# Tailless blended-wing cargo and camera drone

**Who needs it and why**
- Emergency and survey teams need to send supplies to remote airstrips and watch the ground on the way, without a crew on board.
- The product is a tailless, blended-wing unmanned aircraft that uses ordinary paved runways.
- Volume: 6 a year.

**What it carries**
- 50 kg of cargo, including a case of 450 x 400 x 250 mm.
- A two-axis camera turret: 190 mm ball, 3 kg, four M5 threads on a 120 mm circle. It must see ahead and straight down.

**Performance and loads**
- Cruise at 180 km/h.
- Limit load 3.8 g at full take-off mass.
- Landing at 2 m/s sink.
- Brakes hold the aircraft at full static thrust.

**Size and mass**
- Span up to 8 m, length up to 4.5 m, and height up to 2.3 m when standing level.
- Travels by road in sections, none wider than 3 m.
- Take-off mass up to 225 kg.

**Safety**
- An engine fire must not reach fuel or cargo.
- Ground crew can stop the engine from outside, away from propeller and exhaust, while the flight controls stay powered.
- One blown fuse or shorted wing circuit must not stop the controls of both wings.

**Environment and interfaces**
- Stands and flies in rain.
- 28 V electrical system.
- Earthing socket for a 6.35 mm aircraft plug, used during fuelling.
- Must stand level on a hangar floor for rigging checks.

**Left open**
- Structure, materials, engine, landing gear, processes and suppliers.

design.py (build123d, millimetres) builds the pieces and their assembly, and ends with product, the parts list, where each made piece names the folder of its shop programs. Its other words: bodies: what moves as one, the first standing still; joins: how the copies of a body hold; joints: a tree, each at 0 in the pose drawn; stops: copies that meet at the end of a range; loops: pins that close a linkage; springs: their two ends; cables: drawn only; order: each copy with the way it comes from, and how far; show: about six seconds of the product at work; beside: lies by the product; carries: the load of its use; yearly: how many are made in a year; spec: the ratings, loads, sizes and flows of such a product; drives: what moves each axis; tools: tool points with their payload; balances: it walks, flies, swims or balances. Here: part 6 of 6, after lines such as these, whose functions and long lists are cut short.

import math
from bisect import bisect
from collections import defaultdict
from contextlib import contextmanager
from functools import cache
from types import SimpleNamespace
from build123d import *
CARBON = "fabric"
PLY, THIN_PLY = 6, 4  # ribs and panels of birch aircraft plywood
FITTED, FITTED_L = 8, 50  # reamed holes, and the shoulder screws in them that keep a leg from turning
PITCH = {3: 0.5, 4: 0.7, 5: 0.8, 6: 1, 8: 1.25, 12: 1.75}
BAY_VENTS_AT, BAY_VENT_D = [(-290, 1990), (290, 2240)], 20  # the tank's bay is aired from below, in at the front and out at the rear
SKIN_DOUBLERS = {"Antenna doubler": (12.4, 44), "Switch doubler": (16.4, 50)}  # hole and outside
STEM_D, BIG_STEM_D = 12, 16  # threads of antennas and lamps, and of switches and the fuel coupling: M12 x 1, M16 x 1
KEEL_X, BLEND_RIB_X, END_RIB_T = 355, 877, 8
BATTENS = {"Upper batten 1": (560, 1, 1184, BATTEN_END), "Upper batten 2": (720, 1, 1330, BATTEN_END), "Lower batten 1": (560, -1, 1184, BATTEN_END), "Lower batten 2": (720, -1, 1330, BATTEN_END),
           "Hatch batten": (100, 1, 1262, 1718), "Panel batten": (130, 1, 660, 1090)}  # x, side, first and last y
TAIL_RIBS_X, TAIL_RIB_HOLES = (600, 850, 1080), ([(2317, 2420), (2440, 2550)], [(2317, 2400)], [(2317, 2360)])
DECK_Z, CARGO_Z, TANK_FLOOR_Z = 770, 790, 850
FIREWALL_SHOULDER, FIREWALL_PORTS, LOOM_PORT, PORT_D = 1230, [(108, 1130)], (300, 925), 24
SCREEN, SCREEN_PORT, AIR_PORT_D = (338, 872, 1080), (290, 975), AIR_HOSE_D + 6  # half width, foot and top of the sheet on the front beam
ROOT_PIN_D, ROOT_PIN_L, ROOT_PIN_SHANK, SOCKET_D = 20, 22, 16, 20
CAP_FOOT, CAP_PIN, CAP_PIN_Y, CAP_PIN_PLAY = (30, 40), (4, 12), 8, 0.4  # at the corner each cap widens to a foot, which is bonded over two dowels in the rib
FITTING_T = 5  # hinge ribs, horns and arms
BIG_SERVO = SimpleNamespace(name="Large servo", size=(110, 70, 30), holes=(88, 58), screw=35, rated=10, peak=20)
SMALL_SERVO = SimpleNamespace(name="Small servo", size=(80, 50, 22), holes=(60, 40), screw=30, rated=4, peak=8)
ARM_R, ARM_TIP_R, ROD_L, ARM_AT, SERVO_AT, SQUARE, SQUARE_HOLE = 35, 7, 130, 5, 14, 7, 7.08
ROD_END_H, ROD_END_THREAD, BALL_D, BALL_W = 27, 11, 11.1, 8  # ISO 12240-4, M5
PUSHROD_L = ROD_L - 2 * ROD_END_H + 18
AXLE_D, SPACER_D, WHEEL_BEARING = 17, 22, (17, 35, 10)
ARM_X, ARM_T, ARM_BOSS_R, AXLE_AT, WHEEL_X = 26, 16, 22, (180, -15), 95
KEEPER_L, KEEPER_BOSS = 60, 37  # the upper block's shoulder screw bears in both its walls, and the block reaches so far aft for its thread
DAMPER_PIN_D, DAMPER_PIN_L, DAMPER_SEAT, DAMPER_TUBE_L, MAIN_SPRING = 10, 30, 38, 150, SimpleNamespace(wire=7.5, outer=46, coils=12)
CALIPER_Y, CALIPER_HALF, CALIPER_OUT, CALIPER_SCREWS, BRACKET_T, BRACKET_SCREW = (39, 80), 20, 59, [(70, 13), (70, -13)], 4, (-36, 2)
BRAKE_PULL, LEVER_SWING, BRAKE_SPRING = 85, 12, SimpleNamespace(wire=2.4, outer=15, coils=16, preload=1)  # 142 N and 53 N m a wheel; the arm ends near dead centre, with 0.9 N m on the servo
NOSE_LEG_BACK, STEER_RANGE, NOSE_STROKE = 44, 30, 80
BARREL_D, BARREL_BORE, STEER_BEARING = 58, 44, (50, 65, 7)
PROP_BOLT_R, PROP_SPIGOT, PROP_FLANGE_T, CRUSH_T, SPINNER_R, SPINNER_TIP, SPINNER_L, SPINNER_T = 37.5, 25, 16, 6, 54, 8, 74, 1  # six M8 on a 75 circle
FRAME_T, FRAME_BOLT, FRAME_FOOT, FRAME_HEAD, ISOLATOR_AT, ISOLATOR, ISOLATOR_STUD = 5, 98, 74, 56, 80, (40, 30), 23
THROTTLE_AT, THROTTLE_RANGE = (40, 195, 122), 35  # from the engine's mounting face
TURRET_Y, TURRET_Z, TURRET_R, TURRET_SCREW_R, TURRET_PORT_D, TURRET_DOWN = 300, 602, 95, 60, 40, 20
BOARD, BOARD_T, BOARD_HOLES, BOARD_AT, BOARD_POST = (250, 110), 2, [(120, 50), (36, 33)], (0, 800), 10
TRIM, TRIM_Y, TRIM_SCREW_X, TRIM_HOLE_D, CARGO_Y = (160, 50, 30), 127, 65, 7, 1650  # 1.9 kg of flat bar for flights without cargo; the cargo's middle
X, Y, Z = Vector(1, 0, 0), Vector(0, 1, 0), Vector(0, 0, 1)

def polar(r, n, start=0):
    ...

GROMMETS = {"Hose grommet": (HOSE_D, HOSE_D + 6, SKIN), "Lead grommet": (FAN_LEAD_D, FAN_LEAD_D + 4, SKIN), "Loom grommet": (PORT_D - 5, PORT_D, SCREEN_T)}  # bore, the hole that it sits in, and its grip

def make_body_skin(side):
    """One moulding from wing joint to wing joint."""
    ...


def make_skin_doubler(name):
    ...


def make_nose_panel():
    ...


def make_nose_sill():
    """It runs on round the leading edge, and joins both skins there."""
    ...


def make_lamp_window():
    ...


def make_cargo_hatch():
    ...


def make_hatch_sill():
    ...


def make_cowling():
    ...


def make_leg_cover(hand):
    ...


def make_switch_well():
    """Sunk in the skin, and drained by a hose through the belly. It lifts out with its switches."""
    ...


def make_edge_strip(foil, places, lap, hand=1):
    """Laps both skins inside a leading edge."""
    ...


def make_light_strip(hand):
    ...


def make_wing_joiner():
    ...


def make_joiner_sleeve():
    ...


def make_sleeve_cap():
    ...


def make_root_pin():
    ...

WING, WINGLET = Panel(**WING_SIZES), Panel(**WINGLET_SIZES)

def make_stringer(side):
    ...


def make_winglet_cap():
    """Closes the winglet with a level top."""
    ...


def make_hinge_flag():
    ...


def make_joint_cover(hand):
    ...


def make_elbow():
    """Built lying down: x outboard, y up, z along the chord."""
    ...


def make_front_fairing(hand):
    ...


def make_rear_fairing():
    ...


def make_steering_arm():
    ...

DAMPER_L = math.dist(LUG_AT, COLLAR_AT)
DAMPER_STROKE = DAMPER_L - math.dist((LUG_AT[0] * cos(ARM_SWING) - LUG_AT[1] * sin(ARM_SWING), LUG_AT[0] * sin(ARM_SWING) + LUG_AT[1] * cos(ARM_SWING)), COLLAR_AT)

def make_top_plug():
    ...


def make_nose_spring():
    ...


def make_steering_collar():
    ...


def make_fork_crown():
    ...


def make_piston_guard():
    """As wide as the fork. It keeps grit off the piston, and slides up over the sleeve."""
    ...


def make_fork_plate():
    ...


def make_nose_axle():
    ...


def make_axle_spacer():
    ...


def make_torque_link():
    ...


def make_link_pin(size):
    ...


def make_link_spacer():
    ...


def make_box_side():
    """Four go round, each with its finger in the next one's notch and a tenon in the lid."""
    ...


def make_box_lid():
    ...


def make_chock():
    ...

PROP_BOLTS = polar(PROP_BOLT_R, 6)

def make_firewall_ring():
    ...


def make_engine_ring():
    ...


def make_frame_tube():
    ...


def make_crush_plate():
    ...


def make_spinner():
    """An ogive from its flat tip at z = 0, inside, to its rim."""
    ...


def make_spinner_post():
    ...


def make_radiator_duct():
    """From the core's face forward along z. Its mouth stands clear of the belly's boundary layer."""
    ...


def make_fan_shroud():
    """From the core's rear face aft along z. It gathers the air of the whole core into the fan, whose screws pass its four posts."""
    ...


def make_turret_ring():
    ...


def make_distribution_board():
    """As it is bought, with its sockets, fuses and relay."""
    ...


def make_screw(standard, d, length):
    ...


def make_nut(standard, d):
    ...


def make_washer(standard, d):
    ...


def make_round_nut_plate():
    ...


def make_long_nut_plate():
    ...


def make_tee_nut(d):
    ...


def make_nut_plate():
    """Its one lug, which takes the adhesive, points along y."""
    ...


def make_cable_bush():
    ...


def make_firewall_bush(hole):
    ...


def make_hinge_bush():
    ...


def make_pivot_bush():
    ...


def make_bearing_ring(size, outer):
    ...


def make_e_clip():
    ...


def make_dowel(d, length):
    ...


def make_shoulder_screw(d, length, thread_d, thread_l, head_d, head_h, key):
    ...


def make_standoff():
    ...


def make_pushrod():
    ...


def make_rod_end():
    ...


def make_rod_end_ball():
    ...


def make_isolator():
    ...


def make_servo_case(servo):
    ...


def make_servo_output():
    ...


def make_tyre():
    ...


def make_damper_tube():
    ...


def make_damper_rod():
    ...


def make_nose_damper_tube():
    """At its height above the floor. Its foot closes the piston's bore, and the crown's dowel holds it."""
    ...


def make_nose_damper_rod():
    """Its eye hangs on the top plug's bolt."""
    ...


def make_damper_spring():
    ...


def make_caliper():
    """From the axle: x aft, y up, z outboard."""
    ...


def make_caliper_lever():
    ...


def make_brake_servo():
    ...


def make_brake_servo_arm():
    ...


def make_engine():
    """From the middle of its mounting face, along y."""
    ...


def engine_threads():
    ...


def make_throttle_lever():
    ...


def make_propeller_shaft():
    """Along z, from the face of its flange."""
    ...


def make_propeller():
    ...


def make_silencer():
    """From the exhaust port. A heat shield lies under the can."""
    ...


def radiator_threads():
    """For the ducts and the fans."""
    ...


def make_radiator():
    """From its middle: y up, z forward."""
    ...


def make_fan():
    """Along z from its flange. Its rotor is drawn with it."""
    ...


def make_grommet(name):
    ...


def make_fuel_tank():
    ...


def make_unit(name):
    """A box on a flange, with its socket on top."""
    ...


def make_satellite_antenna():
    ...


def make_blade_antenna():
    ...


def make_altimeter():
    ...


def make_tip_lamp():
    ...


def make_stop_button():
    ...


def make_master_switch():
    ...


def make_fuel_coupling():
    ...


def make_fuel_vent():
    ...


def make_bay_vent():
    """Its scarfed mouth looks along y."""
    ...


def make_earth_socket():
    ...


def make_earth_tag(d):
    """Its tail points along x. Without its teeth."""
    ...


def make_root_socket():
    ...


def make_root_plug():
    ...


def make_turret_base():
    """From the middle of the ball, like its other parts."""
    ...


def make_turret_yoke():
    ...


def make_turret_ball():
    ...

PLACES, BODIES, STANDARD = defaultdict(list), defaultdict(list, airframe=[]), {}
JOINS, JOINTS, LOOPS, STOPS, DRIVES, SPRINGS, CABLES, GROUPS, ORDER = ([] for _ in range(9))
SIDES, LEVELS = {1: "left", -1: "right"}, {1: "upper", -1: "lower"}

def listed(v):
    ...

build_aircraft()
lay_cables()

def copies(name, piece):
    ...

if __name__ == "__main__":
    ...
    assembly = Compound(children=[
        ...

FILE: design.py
        *copies("Piston guard", make_piston_guard()),  # Piston guard
        *copies("Steering collar", make_steering_collar()),  # Steering collar
        *copies("Fork crown", make_fork_crown()),  # Fork crown
        *copies("Fork plate", make_fork_plate()),  # Fork plate
        *copies("Nose axle", make_nose_axle()),  # Nose axle
        *copies("Axle spacer", make_axle_spacer()),  # Axle spacer
        *copies("Torque link", make_torque_link()),  # Torque link
        *copies("Short link pin", make_link_pin("short")),  # Short link pin
        *copies("Long link pin", make_link_pin("long")),  # Long link pin
        *copies("Link spacer", make_link_spacer()),  # Link spacer
        *copies("Nose spring", make_nose_spring()),  # Nose spring
        *copies("Top plug", make_top_plug()),  # Top plug
        *copies("Steering arm", make_steering_arm()),  # Steering arm
        *copies("Upper body skin", make_body_skin(1)),  # Upper body skin
        *copies("Antenna doubler", make_skin_doubler("Antenna doubler")),  # Antenna doubler
        *copies("Switch doubler", make_skin_doubler("Switch doubler")),  # Switch doubler
        *copies("Nose sill", make_nose_sill()),  # Nose sill
        *copies("Hatch sill", make_hatch_sill()),  # Hatch sill
        *copies("Turret ring", make_turret_ring()),  # Turret ring
        *copies("Distribution board", make_distribution_board()),  # Distribution board
        *copies("Firewall ring", make_firewall_ring()),  # Firewall ring
        *copies("Frame tube", make_frame_tube()),  # Frame tube
        *copies("Engine ring", make_engine_ring()),  # Engine ring
        *copies("Radiator duct", make_radiator_duct()),  # Radiator duct
        *copies("Fan shroud", make_fan_shroud()),  # Fan shroud
        *copies("Crush plate", make_crush_plate()),  # Crush plate
        *copies("Spinner post", make_spinner_post()),  # Spinner post
        *copies("Spinner", make_spinner()),  # Spinner
        *copies("Wing joiner", make_wing_joiner()),  # Wing joiner
        *copies("Wing spar", WING.make_spar()),  # Wing spar
        *copies("Wing spar doubler", WING.make_spar_doubler()),  # Wing spar doubler
        *copies("Wing rib 1", WING.make_rib(1)),  # Wing rib 1
        *copies("Wing rib 2", WING.make_rib(2)),  # Wing rib 2
        *copies("Wing rib 3", WING.make_rib(3)),  # Wing rib 3
        *copies("Wing rib 4", WING.make_rib(4)),  # Wing rib 4
        *copies("Wing rib 5", WING.make_rib(5)),  # Wing rib 5
        *copies("Wing rib 6", WING.make_rib(6)),  # Wing rib 6
        *copies("Wing servo tray", WING.make_servo_tray()),  # Wing servo tray
        *copies("Wing rear spar", WING.make_rear_spar()),  # Wing rear spar
        *copies("Wing hinge rib 1", WING.make_hinge_rib(1)),  # Wing hinge rib 1
        *copies("Wing hinge rib 2", WING.make_hinge_rib(2)),  # Wing hinge rib 2
        *copies("Hinge lug", WING.make_hinge_lug()),  # Hinge lug
        *copies("Lug bracket", WING.make_lug_bracket()),  # Lug bracket
        *copies("Wing spar cap", WING.make_spar_cap()),  # Wing spar cap
        *copies("Upper stringer", make_stringer(1)),  # Upper stringer
        *copies("Lower stringer", make_stringer(-1)),  # Lower stringer
        *copies("Wing root rib", WING.make_end_rib(-1)),  # Wing root rib
        *copies("Wing tip rib", WING.make_end_rib(1)),  # Wing tip rib
        *copies("Joiner sleeve", make_joiner_sleeve()),  # Joiner sleeve
        *copies("Sleeve cap", make_sleeve_cap()),  # Sleeve cap
        *copies("Root pin", make_root_pin()),  # Root pin
        *copies("Left wing lower skin", WING.make_skin(-1, 1)),  # Left wing lower skin
        *copies("Left wing edge strip", make_edge_strip(WING.foil, WING.strip_x, WING.edge_lap, 1)),  # Left wing edge strip
        *copies("Right wing edge strip", make_edge_strip(WING.foil, WING.strip_x, WING.edge_lap, -1)),  # Right wing edge strip
        *copies("Left upper spar flange", WING.flange.make(1, 1)),  # Left upper spar flange
        *copies("Left lower spar flange", WING.flange.make(-1, 1)),  # Left lower spar flange
        *copies("Right upper spar flange", WING.flange.make(1, -1)),  # Right upper spar flange
        *copies("Right lower spar flange", WING.flange.make(-1, -1)),  # Right lower spar flange
        *copies("Left wing upper skin", WING.make_skin(1, 1)),  # Left wing upper skin
        *copies("Elevon web", WING.flap.make_web()),  # Elevon web
        *copies("Elevon inner rib", WING.flap.make_rib("inner")),  # Elevon inner rib
        *copies("Elevon horn rib", WING.flap.make_rib("horn")),  # Elevon horn rib
        *copies("Elevon outer rib", WING.flap.make_rib("outer")),  # Elevon outer rib
        *copies("Elevon rib 1", WING.flap.make_rib(1)),  # Elevon rib 1
        *copies("Elevon rib 2", WING.flap.make_rib(2)),  # Elevon rib 2
        *copies("Elevon skin A", WING.flap.make_skin(1)),  # Elevon skin A
        *copies("Elevon skin B", WING.flap.make_skin(-1)),  # Elevon skin B
        *copies("Elevon skin C", WING.flap.make_skin(1, -1)),  # Elevon skin C
        *copies("Elevon skin D", WING.flap.make_skin(-1, -1)),  # Elevon skin D
        *copies("Elevon hinge rod", WING.make_hinge_rod()),  # Elevon hinge rod
        *copies("Hinge flag", make_hinge_flag()),  # Hinge flag
        *copies("Left elevon servo cover", WING.make_servo_cover(1)),  # Left elevon servo cover
        *copies("Elbow", make_elbow()),  # Elbow
        *copies("Winglet spar", WINGLET.make_spar()),  # Winglet spar
        *copies("Winglet rib 1", WINGLET.make_rib(1)),  # Winglet rib 1
        *copies("Winglet rib 2", WINGLET.make_rib(2)),  # Winglet rib 2
        *copies("Winglet servo tray", WINGLET.make_servo_tray()),  # Winglet servo tray
        *copies("Winglet rear spar", WINGLET.make_rear_spar()),  # Winglet rear spar
        *copies("Winglet hinge rib 1", WINGLET.make_hinge_rib(1)),  # Winglet hinge rib 1
        *copies("Winglet hinge rib 2", WINGLET.make_hinge_rib(2)),  # Winglet hinge rib 2
        *copies("Winglet spar cap", WINGLET.make_spar_cap()),  # Winglet spar cap
        *copies("Winglet root rib", WINGLET.make_end_rib(-1)),  # Winglet root rib
        *copies("Winglet tip rib", WINGLET.make_end_rib(1)),  # Winglet tip rib
        *copies("Winglet cap", make_winglet_cap()),  # Winglet cap
        *copies("Left winglet inner skin", WINGLET.make_skin(-1, -1)),  # Left winglet inner skin
        *copies("Winglet edge strip", make_edge_strip(WINGLET.foil, WINGLET.strip_x, WINGLET.edge_lap)),  # Winglet edge strip
        *copies("Left winglet outer skin", WINGLET.make_skin(1, -1)),  # Left winglet outer skin
        *copies("Rudder web", WINGLET.flap.make_web()),  # Rudder web
        *copies("Rudder inner rib", WINGLET.flap.make_rib("inner")),  # Rudder inner rib
        *copies("Rudder horn rib", WINGLET.flap.make_rib("horn")),  # Rudder horn rib
        *copies("Rudder outer rib", WINGLET.flap.make_rib("outer")),  # Rudder outer rib
        *copies("Rudder rib 1", WINGLET.flap.make_rib(1)),  # Rudder rib 1
        *copies("Rudder skin B", WINGLET.flap.make_skin(-1)),  # Rudder skin B
        *copies("Rudder skin A", WINGLET.flap.make_skin(1)),  # Rudder skin A
        *copies("Rudder hinge rod", WINGLET.make_hinge_rod()),  # Rudder hinge rod
        *copies("Left rudder servo cover", WINGLET.make_servo_cover(-1)),  # Left rudder servo cover
        *copies("Left front fairing", make_front_fairing(1)),  # Left front fairing
        *copies("Rear fairing", make_rear_fairing()),  # Rear fairing
        *copies("Left joint cover", make_joint_cover(1)),  # Left joint cover
        *copies("Right wing lower skin", WING.make_skin(-1, -1)),  # Right wing lower skin
        *copies("Right wing upper skin", WING.make_skin(1, -1)),  # Right wing upper skin
        *copies("Right elevon servo cover", WING.make_servo_cover(-1)),  # Right elevon servo cover
        *copies("Right winglet inner skin", WINGLET.make_skin(-1, 1)),  # Right winglet inner skin
        *copies("Right winglet outer skin", WINGLET.make_skin(1, 1)),  # Right winglet outer skin
        *copies("Right rudder servo cover", WINGLET.make_servo_cover(1)),  # Right rudder servo cover
        *copies("Right front fairing", make_front_fairing(-1)),  # Right front fairing
        *copies("Right joint cover", make_joint_cover(-1)),  # Right joint cover
        *copies("Nose panel", make_nose_panel()),  # Nose panel
        *copies("Lamp window", make_lamp_window()),  # Lamp window
        *copies("Cargo hatch", make_cargo_hatch()),  # Cargo hatch
        *copies("Left leg cover", make_leg_cover(1)),  # Left leg cover
        *copies("Right leg cover", make_leg_cover(-1)),  # Right leg cover
        *copies("Switch well", make_switch_well()),  # Switch well
        *copies("Cowling", make_cowling()),  # Cowling
        *copies("Box side", make_box_side()),  # Box side
        *copies("Box lid", make_box_lid()),  # Box lid
        *copies("Chock", make_chock()),  # Chock
        *copies("Blade antenna", make_blade_antenna()),  # Blade antenna
        *copies("Altimeter", make_altimeter()),  # Altimeter
        *copies("Fuel vent", make_fuel_vent()),  # Fuel vent
        *copies("Bay vent", make_bay_vent()),  # Bay vent
        *copies("Earth socket", make_earth_socket()),  # Earth socket
        *copies("Earth tag M12", make_earth_tag(STEM_D)),  # Earth tag M12
        *copies("Earth tag M16", make_earth_tag(BIG_STEM_D)),  # Earth tag M16
        *copies("Steering bearing outer ring", make_bearing_ring(STEER_BEARING, outer=True)),  # Steering bearing outer ring
        *copies("Steering bearing inner ring", make_bearing_ring(STEER_BEARING, outer=False)),  # Steering bearing inner ring
        *copies("Large servo case", make_servo_case(BIG_SERVO)),  # Large servo case
        *copies("Large servo output", make_servo_output()),  # Large servo output
        *copies("Tee nut M5", make_tee_nut(5)),  # Tee nut M5
        *copies("Tee nut M4", make_tee_nut(4)),  # Tee nut M4
        *copies("Standoff", make_standoff()),  # Standoff
        *copies("Firewall bush", make_firewall_bush(PORT_D)),  # Firewall bush
        *copies("Air hose bush", make_firewall_bush(AIR_PORT_D)),  # Air hose bush
        *copies("Root socket", make_root_socket()),  # Root socket
        *copies("Pivot bush", make_pivot_bush()),  # Pivot bush
        *copies("Wheel bearing outer ring", make_bearing_ring(WHEEL_BEARING, outer=True)),  # Wheel bearing outer ring
        *copies("Wheel bearing inner ring", make_bearing_ring(WHEEL_BEARING, outer=False)),  # Wheel bearing inner ring
        *copies("Tyre", make_tyre()),  # Tyre
        *copies("Caliper", make_caliper()),  # Caliper
        *copies("Caliper lever", make_caliper_lever()),  # Caliper lever
        *copies("Brake servo case", make_brake_servo()),  # Brake servo case
        *copies("Brake servo arm", make_brake_servo_arm()),  # Brake servo arm
        *copies("Damper tube", make_damper_tube()),  # Damper tube
        *copies("Damper rod", make_damper_rod()),  # Damper rod
        *copies("Damper spring", make_damper_spring()),  # Damper spring
        *copies("Nose damper tube", make_nose_damper_tube()),  # Nose damper tube
        *copies("Nose damper rod", make_nose_damper_rod()),  # Nose damper rod
        *copies("Shoulder screw", make_shoulder_screw(DAMPER_PIN_D, DAMPER_PIN_L, 8, 13, 16, 7, 5)),  # Shoulder screw
        *copies("Fitted screw", make_shoulder_screw(FITTED, FITTED_L, 6, 11, 13, 5.5, 4)),  # Fitted screw
        *copies("Long fitted screw", make_shoulder_screw(FITTED, KEEPER_L, 6, 11, 13, 5.5, 4)),  # Long fitted screw
        *copies("Dowel", make_dowel(8, 70)),  # Dowel
        *copies("Cap dowel", make_dowel(*CAP_PIN)),  # Cap dowel
        *copies("E-clip", make_e_clip()),  # E-clip
        *copies("Pushrod", make_pushrod()),  # Pushrod

        *copies("Rod end", make_rod_end()),  # Rod end
        *copies("Rod end ball", make_rod_end_ball()),  # Rod end ball
        *copies("Pitot probe", make_unit("Pitot probe")),  # Pitot probe
        *copies("Nose lamp", make_unit("Nose lamp")),  # Nose lamp
        *copies("Round nut plate", make_round_nut_plate()),  # Round nut plate
        *copies("Long nut plate", make_long_nut_plate()),  # Long nut plate
        *copies("Satellite antenna", make_satellite_antenna()),  # Satellite antenna
        *copies("Stop button", make_stop_button()),  # Stop button
        *copies("Master switch", make_master_switch()),  # Master switch
        *copies("Fuel coupling", make_fuel_coupling()),  # Fuel coupling
        *copies("Left light strip", make_light_strip(1)),  # Left light strip
        *copies("Right light strip", make_light_strip(-1)),  # Right light strip
        *copies("Fuel tank", make_fuel_tank()),  # Fuel tank
        *copies("Turret base", make_turret_base()),  # Turret base
        *copies("Turret yoke", make_turret_yoke()),  # Turret yoke
        *copies("Turret ball", make_turret_ball()),  # Turret ball
        *copies("Battery", make_unit("Battery")),  # Battery
        *copies("Autopilot", make_unit("Autopilot")),  # Autopilot
        *copies("Data radio", make_unit("Data radio")),  # Data radio
        *copies("Servo regulator", make_unit("Servo regulator")),  # Servo regulator
        *copies("Engine controller", make_unit("Engine controller")),  # Engine controller
        *copies("Generator controller", make_unit("Generator controller")),  # Generator controller
        *copies("Radiator", make_radiator()),  # Radiator
        *copies("Cooling fan", make_fan()),  # Cooling fan
        *copies("Hose grommet", make_grommet("Hose grommet")),  # Hose grommet
        *copies("Lead grommet", make_grommet("Lead grommet")),  # Lead grommet
        *copies("Loom grommet", make_grommet("Loom grommet")),  # Loom grommet
        *copies("Engine", make_engine()),  # Engine
        *copies("Propeller shaft", make_propeller_shaft()),  # Propeller shaft
        *copies("Throttle lever", make_throttle_lever()),  # Throttle lever
        *copies("Isolator", make_isolator()),  # Isolator
        *copies("Small servo case", make_servo_case(SMALL_SERVO)),  # Small servo case
        *copies("Small servo output", make_servo_output()),  # Small servo output
        *copies("Silencer", make_silencer()),  # Silencer
        *copies("Propeller", make_propeller()),  # Propeller
        *copies("Cable bush", make_cable_bush()),  # Cable bush
        *copies("Nut plate", make_nut_plate()),  # Nut plate
        *copies("Hinge bush", make_hinge_bush()),  # Hinge bush
        *copies("Red tip lamp", make_tip_lamp()),  # Red tip lamp
        *copies("Root plug", make_root_plug()),  # Root plug
        *copies("Green tip lamp", make_tip_lamp()),  # Green tip lamp
        *copies("Thin nut M12x1", make_nut("ISO4035", 12)),  # Thin nut M12x1
        *copies("Cap screw M8x30", make_screw("ISO4762", 8, 30)),  # Cap screw M8x30
        *copies("Large washer M4", make_washer("ISO7093", 4)),  # Large washer M4
        *copies("Cap screw M4x10", make_screw("ISO4762", 4, 10)),  # Cap screw M4x10
        *copies("Cap screw M4x50", make_screw("ISO4762", 4, 50)),  # Cap screw M4x50
        *copies("Cap screw M4x60", make_screw("ISO4762", 4, 60)),  # Cap screw M4x60
        *copies("Lock nut M4", make_nut("ISO10511", 4)),  # Lock nut M4
        *copies("Cap screw M3x10", make_screw("ISO4762", 3, 10)),  # Cap screw M3x10
        *copies("Thin nut M20x1", make_nut("ISO4035", 20)),  # Thin nut M20x1
        *copies("Cap screw M6x60", make_screw("ISO4762", 6, 60)),  # Cap screw M6x60
        *copies("Lock nut M6", make_nut("ISO10511", 6)),  # Lock nut M6
        *copies("Button screw M8x16", make_screw("ISO7380", 8, 16)),  # Button screw M8x16
        *copies("Cap screw M6x16", make_screw("ISO4762", 6, 16)),  # Cap screw M6x16
        *copies("Cap screw M5x60", make_screw("ISO4762", 5, 60)),  # Cap screw M5x60
        *copies("Lock nut M5", make_nut("ISO10511", 5)),  # Lock nut M5
        *copies("Large washer M8", make_washer("ISO7093", 8)),  # Large washer M8
        *copies("Cap screw M4x8", make_screw("ISO4762", 4, 8)),  # Cap screw M4x8
        *copies("Lock nut M8", make_nut("ISO10511", 8)),  # Lock nut M8
        *copies("Cap screw M5x12", make_screw("ISO4762", 5, 12)),  # Cap screw M5x12
        *copies("Button screw M6x16", make_screw("ISO7380", 6, 16)),  # Button screw M6x16
        *copies("Cap screw M5x22", make_screw("ISO4762", 5, 22)),  # Cap screw M5x22
        *copies("Button screw M8x20", make_screw("ISO7380", 8, 20)),  # Button screw M8x20
        *copies("Button screw M8x30", make_screw("ISO7380", 8, 30)),  # Button screw M8x30
        *copies("Cap screw M5x16", make_screw("ISO4762", 5, 16)),  # Cap screw M5x16
        *copies("Washer M5", make_washer("ISO7089", 5)),  # Washer M5
        *copies("Washer M6", make_washer("ISO7089", 6)),  # Washer M6
        *copies("Cap screw M4x12", make_screw("ISO4762", 4, 12)),  # Cap screw M4x12
        *copies("Cap screw M4x16", make_screw("ISO4762", 4, 16)),  # Cap screw M4x16
        *copies("Thin nut M5", make_nut("ISO4035", 5)),  # Thin nut M5
        *copies("Thin nut M16x1", make_nut("ISO4035", 16)),  # Thin nut M16x1
        *copies("Large washer M5", make_washer("ISO7093", 5)),  # Large washer M5
        *copies("Cap screw M5x20", make_screw("ISO4762", 5, 20)),  # Cap screw M5x20
        *copies("Cap screw M3x6", make_screw("ISO4762", 3, 6)),  # Cap screw M3x6
        *copies("Cap screw M4x30", make_screw("ISO4762", 4, 30)),  # Cap screw M4x30
        *copies("Cap screw M8x20", make_screw("ISO4762", 8, 20)),  # Cap screw M8x20
        *copies("Cap screw M8x80", make_screw("ISO4762", 8, 80)),  # Cap screw M8x80
        *copies("Button screw M6x12", make_screw("ISO7380", 6, 12)),  # Button screw M6x12
        *copies("Cap screw M4x35", make_screw("ISO4762", 4, 35)),  # Cap screw M4x35
        *copies("Button screw M3x8", make_screw("ISO7380", 3, 8)),  # Button screw M3x8
        *copies("Cap screw M6x20", make_screw("ISO4762", 6, 20)),  # Cap screw M6x20
        *copies("Button screw M4x12", make_screw("ISO7380", 4, 12)),  # Button screw M4x12
        *copies("Cap screw M8x16", make_screw("ISO4762", 8, 16)),  # Cap screw M8x16
        *copies("Button screw M3x6", make_screw("ISO7380", 3, 6)),  # Button screw M3x6
        *copies("Button screw M4x8", make_screw("ISO7380", 4, 8)),  # Button screw M4x8
        *copies("Cap screw M5x40", make_screw("ISO4762", 5, 40)),  # Cap screw M5x40
        *copies("Button screw M4x10", make_screw("ISO7380", 4, 10)),  # Button screw M4x10
        *copies("Button screw M5x12", make_screw("ISO7380", 5, 12)),  # Button screw M5x12
    ])


def made(material, finish, *names, **words):
    return {name: {"folder": name.lower().replace(" ", "_"), "material": material, "finish": finish, **words} for name in names}


def both(*names):
    return [f"{side} {name}".capitalize() for name in names for side in SIDES.values()]


def thread(male, d, at, way, length, pitch=None):
    return {"male": male, "d": d, "pitch": pitch or PITCH[d], "from": list(at), "to": listed(Vector(at) + way * length)}


def bought(name, material, finish, grams, *threads):
    return {"bought": name, "material": material, "finish": finish, "grams": grams, **({"threads": list(threads)} if threads else {})}


def unit(name, material, parts):
    return {piece: bought(name, material, *words) for piece, words in parts.items()}


def servo_unit(servo, name, grams):
    return unit(name, "aluminium", {f"{servo.name} case": ("black anodised", grams - 9), f"{servo.name} output": ("steel", 9, thread(False, 4, (ARM_AT + 0.3, 0, 0), X, 10))})


STEM, BIG_STEM = (thread(True, d, (0, 0, 0), -Z, 14, 1) for d in (STEM_D, BIG_STEM_D))
BLACK, BRIGHT = "black paint", "aluminium"
NUMBERED = lambda name, count: [f"{name} {k}" for k in range(1, count + 1)]
FLAP_RIBS = [f"{flap} {key} rib" for flap in ("Elevon", "Rudder") for key in ("inner", "horn", "outer")]
PIECES = {
    **made(CARBON, BLACK, "Upper body skin", "Lower body skin", "Nose panel", "Cargo hatch", "Cowling", *[f"Elevon skin {letter}" for letter in "ABCD"], "Rudder skin A", "Rudder skin B",
           *both("wing upper skin", "wing lower skin", "winglet outer skin", "winglet inner skin", "joint cover")),
    **made(CARBON, "#c8cacc paint", "Nose sill"),
    **made(CARBON, "black plastic", "Hatch sill", "Winglet edge strip", "Upper beam flange", "Lower beam flange",
           *both("body edge strip", "wing edge strip", "upper keel flange", "lower keel flange", "upper spar flange", "lower spar flange")),
    **made("aluminium 5052-H32", BLACK, "Spinner"),
    **made("aluminium 5052-H32", BRIGHT, "Tank screen", *SKIN_DOUBLERS),
    **made("plywood", "birch", "Keel", "Blend rib", "Nose web", "Floor bearer", "Nose bulkhead", "Bay bulkhead", "Front beam", "Rear beam", "Tail former", "Nose deck", "Avionics tray", "Cargo floor", "Tank floor",
           "Wing spar", "Wing rear spar", *NUMBERED("Wing rib", 6)[1:], "Winglet spar", "Winglet rear spar", *NUMBERED("Winglet rib", 2), "Elevon web", "Rudder web", *NUMBERED("Elevon rib", 2), "Rudder rib 1",
           *BATTENS, *NUMBERED("Tail rib", len(TAIL_RIBS_X))),
    **made("plywood", BLACK, "Box side", "Box lid"),
    **made("spruce", BLACK, "Chock"),
    **made("aluminium 7075-T6", BRIGHT, "Wing joiner", "Wing spar cap", "Winglet spar cap", "Wing spar doubler", "Beam doubler", "Leg plate", *NUMBERED("Leg rib", 2), "Wing servo tray", "Winglet servo tray", "Body end rib", "Wing root rib", "Wing rib 1", "Wing tip rib", "Winglet root rib", "Elbow", "Leg block", "Lower leg block", "Steering block", "Top plug",
           "Servo arm", "Steering arm", "Hinge lug", "Wheel hub", "Disc carrier", "Brake bracket", "Crush plate"),
    **made("aluminium 7075-T6", "black anodised", "Main strut", "Knee", "Damper collar", "Trailing arm", "Nose barrel", "Steering collar", "Fork crown", "Fork plate", "Torque link", "Rim half"),
    **made("aluminium 6061-T6", BRIGHT, "Joiner sleeve", "Sleeve cap", "Gusset", "Nose post", "Leg cleat", "Lug bracket", "Turret ring", "Upper stringer", "Lower stringer", "Spinner post", "Bearing spacer", "Axle spacer", "Link spacer"),
    **made("aluminium 6061-T6", "black anodised", "Winglet tip rib", *NUMBERED("Wing hinge rib", 2), *NUMBERED("Winglet hinge rib", 2), *FLAP_RIBS),
    **made("alloy steel 42CrMo4", "blackened steel", "Root pin", "Pivot pin", "Main axle", "Nose axle", "Long link pin", "Short link pin"),
    **made("alloy steel 42CrMo4", "chrome", "Nose piston"),
    **made("stainless steel 304", "stainless steel", "Elevon hinge rod", "Rudder hinge rod", "Hinge flag", "Firewall facing", "Keel facing", "Tail facing", "Firewall baffle"),
    **made("stainless steel 420", "stainless steel", "Brake disc"),
    **made("structural steel S355", "grey paint", "Firewall ring", "Engine ring", "Frame tube"),
    **made("mild steel S235", "red paint", "Trim weight"),
    **made("spring steel", "steel", "Nose spring", "Brake spring"),
    **made("acetal (POM)", "black plastic", "Guide sleeve"),
    **made("acrylic", "white plastic", "Lamp window"),
    **made("PA12", BLACK, "Rear fairing", "Winglet cap", "Radiator duct", "Fan shroud", "Intake wall", "Switch well", "Leg sleeve", "Piston guard", *both("leg cover", "front fairing", "elevon servo cover", "rudder servo cover")),
    "Distribution board": bought("distribution board 28 V, made to our circuit: separate rails for left wing, right wing and service, 17 keyed sockets, supply studs, 20 fuse places, and a two-pole relay 15 A that opens when its coil loses current", "FR4", "green plastic", 280),

    **{name: {"bought": f"{standard} {size}"} for name, (standard, size, *_) in STANDARD.items() if standard != "ISO7093"},
    **{name: {"bought": f"{standard} {size}", "finish": "blackened steel"} for name, (standard, size, *_) in STANDARD.items() if standard == "ISO7380"},
    **{f"Large washer M{d}": bought(f"large or penny washer ISO7093 M{d}, {size}, zinc steel", "mild steel", "zinc steel", grams) for d, size, grams in ((4, "12 x 1", 0.8), (5, "15 x 1", 1.2), (8, "24 x 2", 6.2))},
    "E-clip": {"bought": "DIN6799 7"}, "Dowel": {"bought": "ISO2338 8x70"}, "Cap dowel": {"bought": "ISO2338 4x12"}, "Pushrod": {"bought": f"ROD M5x{PUSHROD_L}"},
    "Wheel bearing outer ring": {"bought": "BEARING 6003"}, "Wheel bearing inner ring": {"bought": "BEARING 6003"},
    "Round nut plate": bought("adhesive-bonded nut plate M4, round base 18", "stainless steel", "stainless steel", 2, thread(False, 4, (0, 0, 0), Z, 5)),
    **{f"Tee nut M{d}": bought(f"tee nut M{d} x {d + 3}, four prongs, steel", "mild steel", "zinc steel", grams, thread(False, d, (0, 0, -1.8 - d), Z, d + 3)) for d, grams in ((4, 2), (5, 2.7))},
    "Long nut plate": bought("adhesive-bonded nut plate M4, two lugs, 40 x 18", "stainless steel", "stainless steel", 4.1, thread(False, 4, (0, 0, 0), Z, 5)),
    "Nut plate": bought("adhesive-bonded nut plate M3, one lug, 34 x 12", "stainless steel", "stainless steel", 2.3, thread(False, 3, (0, 0, 0), Z, 4)),
    "Cable bush": bought("cable bush for a 16 mm hole, 13 mm bore", "PA6", "black plastic", 0.8),
    "Firewall bush": bought("firewall bush for a 24 mm hole, 19 mm bore, stainless steel, with fire sealant to pack it", "stainless steel 304", "stainless steel", 20),
    "Air hose bush": bought("firewall bush for a 56 mm hole, 51 mm bore, stainless steel, with fire sealant to pack it", "stainless steel 304", "stainless steel", 48),
    "Standoff": bought("hexagon spacer M3 x 10, tapped through, brass", "brass", "brass", 1.76, thread(False, 3, (0, 0, 0), Z, 5), thread(False, 3, (0, 0, BOARD_POST), -Z, 5)),
    "Shoulder screw": bought("shoulder screw 10 x 30, M8, ISO 7379, 12.9", "alloy steel 12.9", "blackened steel", 32.7, thread(True, 8, (0, 0, -2.8), -Z, 10.2)),
    "Fitted screw": bought("shoulder screw 8 x 50, M6, ISO 7379, 12.9", "alloy steel 12.9", "blackened steel", 27, thread(True, 6, (0, 0, 0), -Z, 11)),
    "Long fitted screw": bought("shoulder screw 8 x 60, M6, ISO 7379, 12.9", "alloy steel 12.9", "blackened steel", 31, thread(True, 6, (0, 0, 0), -Z, 11)),
    "Firewall seal": bought("fireproof push-on edge seal with a bulb, for 0.4 to 1 mm sheet", "rubber FKM", "black rubber", 70),
    "Intake seal": bought("push-on edge seal with a bulb, for 1 to 2 mm sheet", "rubber EPDM", "black rubber", 28),
    **{name: bought(f"grommet for a {hole} mm hole, {bore_d} mm bore", "rubber EPDM", "black rubber", round(hole / 8)) for name, (bore_d, hole, _) in GROMMETS.items()},
    "Hinge bush": bought("flanged plain bush 8 x 10 x 5.5, flange 15, plastic", "filled pa6 with solid lubricant", "dark grey plastic", 0.37),
    "Pivot bush": bought("flanged composite bush 20 x 23 x 16.5, flange 30", "mild steel strip with sintered bronze and PTFE lining", "tin-plated steel", 15.82),
    "Isolator": bought("fail-safe engine mount 40 x 30, rubber round interlocked plates, two M8 studs 23 mm, 1.5 kN any way", "zinc steel", "black rubber", 110,
                       thread(True, 8, (0, 0, 0), -Z, ISOLATOR_STUD), thread(True, 8, (0, 0, ISOLATOR[1]), Z, ISOLATOR_STUD)),
    **unit("thin section bearing 50 x 65 x 7, radial, 6.1 kN", "bearing steel", {"Steering bearing outer ring": ("ground steel", 30.5), "Steering bearing inner ring": ("ground steel", 20.7)}),
    **unit("rod end ISO 12240-4, female M5, PTFE-lined, 5 kN", "zinc steel", {"Rod end": ("zinc steel", 12.2, thread(False, 5, (0, 0, -ROD_END_H), Z, ROD_END_THREAD)), "Rod end ball": ("chrome", 3.8)}),

    **servo_unit(BIG_SERVO, "brushless servo actuator 28 V 5 A, CAN, 300:1, output encoder, 10 N m rated, 20 N m peak", 520),
    **servo_unit(SMALL_SERVO, "brushless servo actuator 28 V 2.5 A, CAN, 300:1, output encoder, 4 N m rated, 8 N m peak", 230),
    **unit("hobby servo standard, coreless, titanium gears, 7.4 V 5.2 A, 2.9 N m, with arm", "aluminium", {"Brake servo case": ("black plastic", 58), "Brake servo arm": ("aluminium", 6)}),
    **unit("mechanical disc brake caliper for a 120 x 3 disc, 60 N m, lever with return spring and stops", "steel",
           {"Caliper": ("black paint", 190, *[thread(False, 6, (*at, ARM_X), Z, 14) for at in CALIPER_SCREWS]), "Caliper lever": ("zinc steel", 35)}),
    **unit(f"coil-over oil damper, {DAMPER_L:.0f} between clevis eyes, stroke {DAMPER_STROKE:.0f}, spring 46 N/mm preloaded to 950 N", "steel",
           {"Damper tube": ("black anodised", 190), "Damper rod": ("chrome", 130), "Damper spring": ("chrome", 500)}),
    **unit(f"oil damper cartridge 22 mm, stroke {NOSE_STROKE}, 800 N s/m in and 1500 N s/m out, with hydraulic end cushions", "steel", {"Nose damper tube": ("black anodised", 230), "Nose damper rod": ("chrome", 170)}),
    "Tyre": bought("ribbed pneumatic aircraft tyre 2.80/2.50-4, 4 ply, 220 x 65, with tube and bent valve; 190 km/h, 1.3 kN standing and 3.9 kN landing at 3.5 bar", "rubber", "black rubber", 700),
    **unit("rotary petrol motor (Wankel engine) 40 kW, liquid-cooled, on premix, 1.8:1 reduction gearbox, air filter box, water pump, header tank, speed pickup and starter-generator (28 V, 40 A charging, 100 A cranking)", "aluminium",
           {"Engine": ("aluminium", 21000, *[thread(False, d, at, way, depth - 2) for at, way, d, depth in engine_threads()]),
            "Propeller shaft": ("steel", 1500, *[thread(False, 8, (*at, 0), -Z, PROP_FLANGE_T) for at in PROP_BOLTS]), "Throttle lever": ("zinc steel", 35, thread(False, 5, (ARM_AT, 0, -ARM_R), X, FITTING_T))}),
    "Silencer": bought("exhaust silencer for a 40 kW rotary engine, with side outlet and heat shield", "stainless steel 304", "stainless steel", 1300),
    "Radiator": bought("coolant radiator 480 x 200 x 50, two passes, 26 kW at 10 m/s and 65 K", "aluminium", "black paint", 2300, *[thread(False, d, at, way, depth - 1) for at, way, d, depth in radiator_threads()]),
    "Cooling fan": bought("brushless axial fan 190 mm on its flange, 28 V 100 W, IP68, with thermostat", "PA6-GF30", "black plastic", 480),
    "Propeller": bought("two-blade pusher propeller 900 x 1150, 4500 rpm, six bolts on 75", "beech", "walnut", 900),
    "Fuel tank": bought("fuel cell 25 l, static-dissipative, with earth stud, non-return fill stub, vent stubs, level sender, filter and 28 V 3 A pump", "HDPE", "white plastic", 2200),
    **unit("two-axis camera turret, 190 ball, day and thermal, direct motors with encoders and slip ring, video encoder, Ethernet, 28 V 3 A", "aluminium",
           {"Turret base": ("black paint", 700, *[thread(False, 5, (*at, DECK_Z - PLY / 2 - TURRET_Z), -Z, 13) for at in polar(TURRET_SCREW_R, 4, 45)]), "Turret yoke": ("black paint", 800), "Turret ball": ("black paint", 1500)}),
    "Battery": bought("LiFePO4 battery 25.6 V 30 Ah, 60 A, 150 A for 10 s, with charge control, protection that lets a 20 A fuse blow first, thermistor and remote switch input", "ABS", "blue plastic", 7000),
    "Autopilot": bought("autopilot 28 V 0.5 A with inertial unit, magnetometer, two satellite receivers, pitot-static ports, and three isolated CAN ports, each with its own supply input", "aluminium", "aluminium", 200),
    "Data radio": bought("command and video radio 28 V 1 A, 20 Mbit/s, Ethernet and serial", "aluminium", "grey paint", 260),
    "Servo regulator": bought("servo regulator 28 V to 7.4 V 12 A, CAN to two pulse outputs", "aluminium", "aluminium", 90),
    "Engine controller": bought("engine control unit 28 V 3 A, injection and ignition", "aluminium", "black anodised", 350),
    "Generator controller": bought("starter-generator controller 28 V, 100 A cranking, 40 A charging, CAN, with contactor and bolt-down fuses of 125 A and 60 A", "aluminium", "black anodised", 480),
    "Pitot probe": bought("pitot-static probe, 8 mm, on its foot", "aluminium", "black anodised", 60),
    "Nose lamp": bought("white LED landing lamp 28 V 20 W on its heat sink", "aluminium", "aluminium", 280),
    "Red tip lamp": bought("red LED navigation lamp 28 V 3 W, M12 stem", "PC", "red plastic", 35, STEM),
    "Green tip lamp": bought("green LED navigation lamp 28 V 3 W, M12 stem", "PC", "green plastic", 35, STEM),
    **{name: bought("blue LED light strip 28 V 2 W, 12 x 4, self-adhesive", "silicone", "#6a5cff plastic", 15) for name in both("light strip")},
    "Satellite antenna": bought("active GNSS antenna, M12 stem", "ABS", "black plastic", 45, STEM),
    "Blade antenna": bought("blade antenna 2.4 GHz, M12 stem", "ABS", "black plastic", 50, STEM),
    "Altimeter": bought("radar height sensor 28 V 0.1 A, M12 stem", "ABS", "black plastic", 60, STEM),
    "Stop button": bought("emergency stop button 16 mm, sealed, twist release, 2 NC 5 A", "pa6", "red plastic", 17, BIG_STEM),
    "Master switch": bought("latching push button 16 mm, flat, sealed, 1 NO 3 A", "stainless steel", "stainless steel", 18, BIG_STEM),
    "Fuel coupling": bought("dry-break fuel coupling, panel half, M16 x 1, 10 mm barb, conductive finish", "aluminium", "black anodised", 20, BIG_STEM),
    "Fuel vent": bought("fuel vent fitting with flame gauze, M12 stem", "aluminium", "black anodised", 6, STEM),
    "Bay vent": bought("scarfed air vent with flame gauze, 14 mm bore, M20 stem", "aluminium", "black anodised", 10, thread(True, BAY_VENT_D, (0, 0, 0), -Z, 14, 1)),
    "Earth socket": bought("aircraft earthing receptacle for a 6.35 mm plug, M12 stem", "brass", "nickel", 15, STEM),
    **{f"Earth tag M{d}": bought(f"toothed earthing tag M{d}", "brass", "tin-plated steel", grams) for d, grams in ((STEM_D, 1.1), (BIG_STEM_D, 1.5))},
    "Root socket": bought("keyed circular panel socket, 8 poles, 13 A", "brass", "nickel", 35, thread(True, SOCKET_D, (0, 0, -END_RIB_T), -Z, 14, 1), thread(True, 16, (0, 0, 16), -Z, 9, 1)),
    "Root plug": bought("keyed circular cable plug, 8 poles, 13 A, with coupling nut", "brass", "nickel", 40, thread(False, 16, (0, 0, 7), Z, 9, 1)),
}


def pose(elevons=(0, 0), rudders=0, **others):
    return {"left elevon": elevons[0], "right elevon": elevons[1], "left rudder": -rudders, "right rudder": rudders, **{name.replace("_", " "): value for name, value in others.items()}}


def legs(swing, brake):
    return {f"{side} {name}": value for side in SIDES.values() for name, value in (("suspension", swing), ("brake", BRAKE_PULL * brake), ("brake lever", LEVER_SWING * brake))}


product = {
    "name": "Tailless blended-wing drone",
    "yearly": 6,
    "pieces": PIECES,
    "bodies": dict(BODIES),
    # Each shell is closed in its moulds, which are its jig. Laminates come with peel ply on their bonded faces, and with a ply of glass wherever they touch aluminium
    # Cut plywood edges are sanded to clean wood for bonding, and those that stay free are then sealed with epoxy; bonded aluminium is anodised. The joiner lines up its six holes while the frame cures.
    # The hatches and covers lie on a film gasket of sealant that is formed in place
    # The skins are bonded to joining strips, flanges and spar caps. Every other edge that meets one has a fillet of epoxy and flock 8 wide on each face: the bonds see under 0.5 MPa at 3.8 g.
    # Every tab is bonded too; the list names the joins that hold a piece
    # Screws in tapped metal have threadlocker, and the propeller's bolts are wired in pairs
    "joins": JOINS,
    "joints": JOINTS,
    "stops": STOPS,
    "loops": LOOPS,
    "springs": SPRINGS,
    "drives": DRIVES,
    "tools": [{"on": "Cargo floor-1", "at": [0, CARGO_Y, CARGO_Z + PLY / 2], "payload_kg": 50}],
    "carries": [{"on": ["Cargo floor-1"], "newtons": 490}],
    # Balance: the neutral point lies at y = 2078, the mean chord is 1473, and the main axles lie at 2260. It flies with its centre of gravity between 1915 and 2005, a margin of 11 to 5%.
    #   With little or no cargo the trim weight is bolted into the nose: 1989 dry, 2003 with a full tank. With more than 20 kg of cargo it comes out: 1982 with 20 kg and a full tank, 1916 with 50 kg and an empty one.
    #   The cargo is lashed with its middle at CARGO_Y. The turret is part of the balance: without it, 3 kg go on its screws.
    "balances": True,  # it flies
    "beside": ["Chock-1"],
    # 28 V throughout, on three rails. The battery (25.6 V, 60 A, 150 A for 10 s) and the starter-generator (40 A charging, 100 A cranking) meet in the generator controller, each by 13 mm cable on bolted lugs, behind its contactor and 125 A fuse.
    #   supply: 11 mm from the controller's 60 A fuse to the 85 A studs of the board's service rail, whose outputs take 30 A if all peak together. Starting current doesn't pass the board.
    #   left supply, right supply: 5 mm from the battery, each with a 20 A fuse at that end, to a rail that feeds one wing and its bus, 8 A.
    #   master: 3 mm from the switch in the well to the battery's remote input, which switches its output.
    #   left bus, right bus, service bus, 1 A each: 5 mm to the autopilot, each with a supply and a CAN pair of its own, on isolated ports. The board and the last unit on each pair have its 120 ohm ends.
    #     The left and right buses serve one wing each and nothing else; steering, brakes, engine and starter share the service bus. So no one short or fuse stops the autopilot, or both wings.
    #   left wing, right wing: 9 mm loom to the root socket; from the plug 7 mm to the elevon servo (5 A, fuse 7.5), 6 mm to the rudder servo (2.5 A, fuse 4), 3 mm to the tip lamp (fuse 1). Drivers and encoders are in the servos.
    #   steering, 7.5 A: 6 mm to its servo (5 A).   brakes, 5 A: 5 mm to the regulator, whose 7.4 V, 12 A rail goes by 4 mm down each leg to a brake servo (5.2 A).
    #   radio, 2 A, and height, 1 A: 3 mm to each; their data go to the autopilot by serial leads of their own.   lamps, 2 A: 3 mm to the nose lamp and both strips.
    #   fans, 10 A: 4 mm to each fan (3.6 A), which its own thermostat switches; no bus runs in these leads.
    #   payload, 5 A: 5 mm to the turret's two motors. Its video and commands go by 6 mm Ethernet cable to the radio.
    #   engine, 10 A, through the relay: 6 mm to the engine controller, 8 mm on to ignition, injectors and speed pickup, and from there 4 mm to the fuel pump (3 A) and to the throttle servo (2.5 A).
    #   starter, 2 A, through the relay: 4 mm to the contactor's coil, with the start command on the service bus.
    #   stop: 4 mm to the button, whose contacts carry the relay's coil. It cuts ignition, pump, throttle and starter; the controls stay powered for the glide. The ground station stops the engine by radio.
    # Cooling: the engine puts 24 kW into its coolant. The shrouds stand the fans 48 mm off the core, so all its 0.078 m2 work.
    #   In a 30 m/s climb the ducts' 0.04 m2 pass 0.95 kg/s, 10 m/s through the core, and take 26 kW; standing, the fans' 0.5 kg/s take 18 kW, enough for three quarters of full power.
    # Leads are tied to the webs and struts that they pass, hoses have clamps, and the fuel hose has a fire sleeve behind the firewall
    "cables": CABLES,
    "order": ORDER,
    "show": [
        {"light": True, "move": pose((-25, -25), camera_pan=60, camera_tilt=20, throttle=-THROTTLE_RANGE), "seconds": 1},
        {"move": pose((25, -25), 25, steering=STEER_RANGE, camera_pan=-60, propeller=180), "seconds": 1.2},
        {"move": pose((-25, 25), -25, steering=-STEER_RANGE, camera_pan=180, camera_tilt=60, propeller=720, throttle=THROTTLE_RANGE), "seconds": 1.4},
        {"move": pose((-15, -15), steering=0, camera_pan=360, camera_tilt=0, propeller=1800, nose_wheel=720, left_wheel=720, right_wheel=720), "seconds": 1.2},
        {"move": pose(throttle=0, propeller=2340, nose_strut=50, nose_wheel=1080, left_wheel=1080, right_wheel=1080) | legs(18, 1), "seconds": 0.8},
        {"move": pose(propeller=2520, nose_strut=0) | legs(0, 0), "seconds": 0.6},
    ],
    # As drawn, with its cables, 50 kg of cargo and a full tank, it takes off at about 200 kg, and the joiner is sized for that.
    "spec": {"grams": 127000, "size": [7204, None, 2025], "volts": 28, "loads": [
        {"on": "Cargo floor-1", "newtons": 1860},  # 50 kg at 3.8 g
        {"on": "Main axle-1", "newtons": 2900, "way": [0, 0, 1]},  # landing at 2 m/s of sink
        {"on": "Main axle-2", "newtons": 3700, "way": [0, 0.8, 1]},  # the same while the wheel spins up
        {"on": "Nose axle-1", "newtons": 2100, "way": [0, 0.8, 1]},  # the nose spring at full stroke while the wheel spins up
        {"on": "Propeller-1", "newtons": 600, "way": [0, -1, 0]},  # static thrust
        *[{"joint": joint, "newton_metres": servo.peak} for joint, servo in (("left elevon", BIG_SERVO), ("left rudder", SMALL_SERVO), ("steering", BIG_SERVO))],
    ]},
}
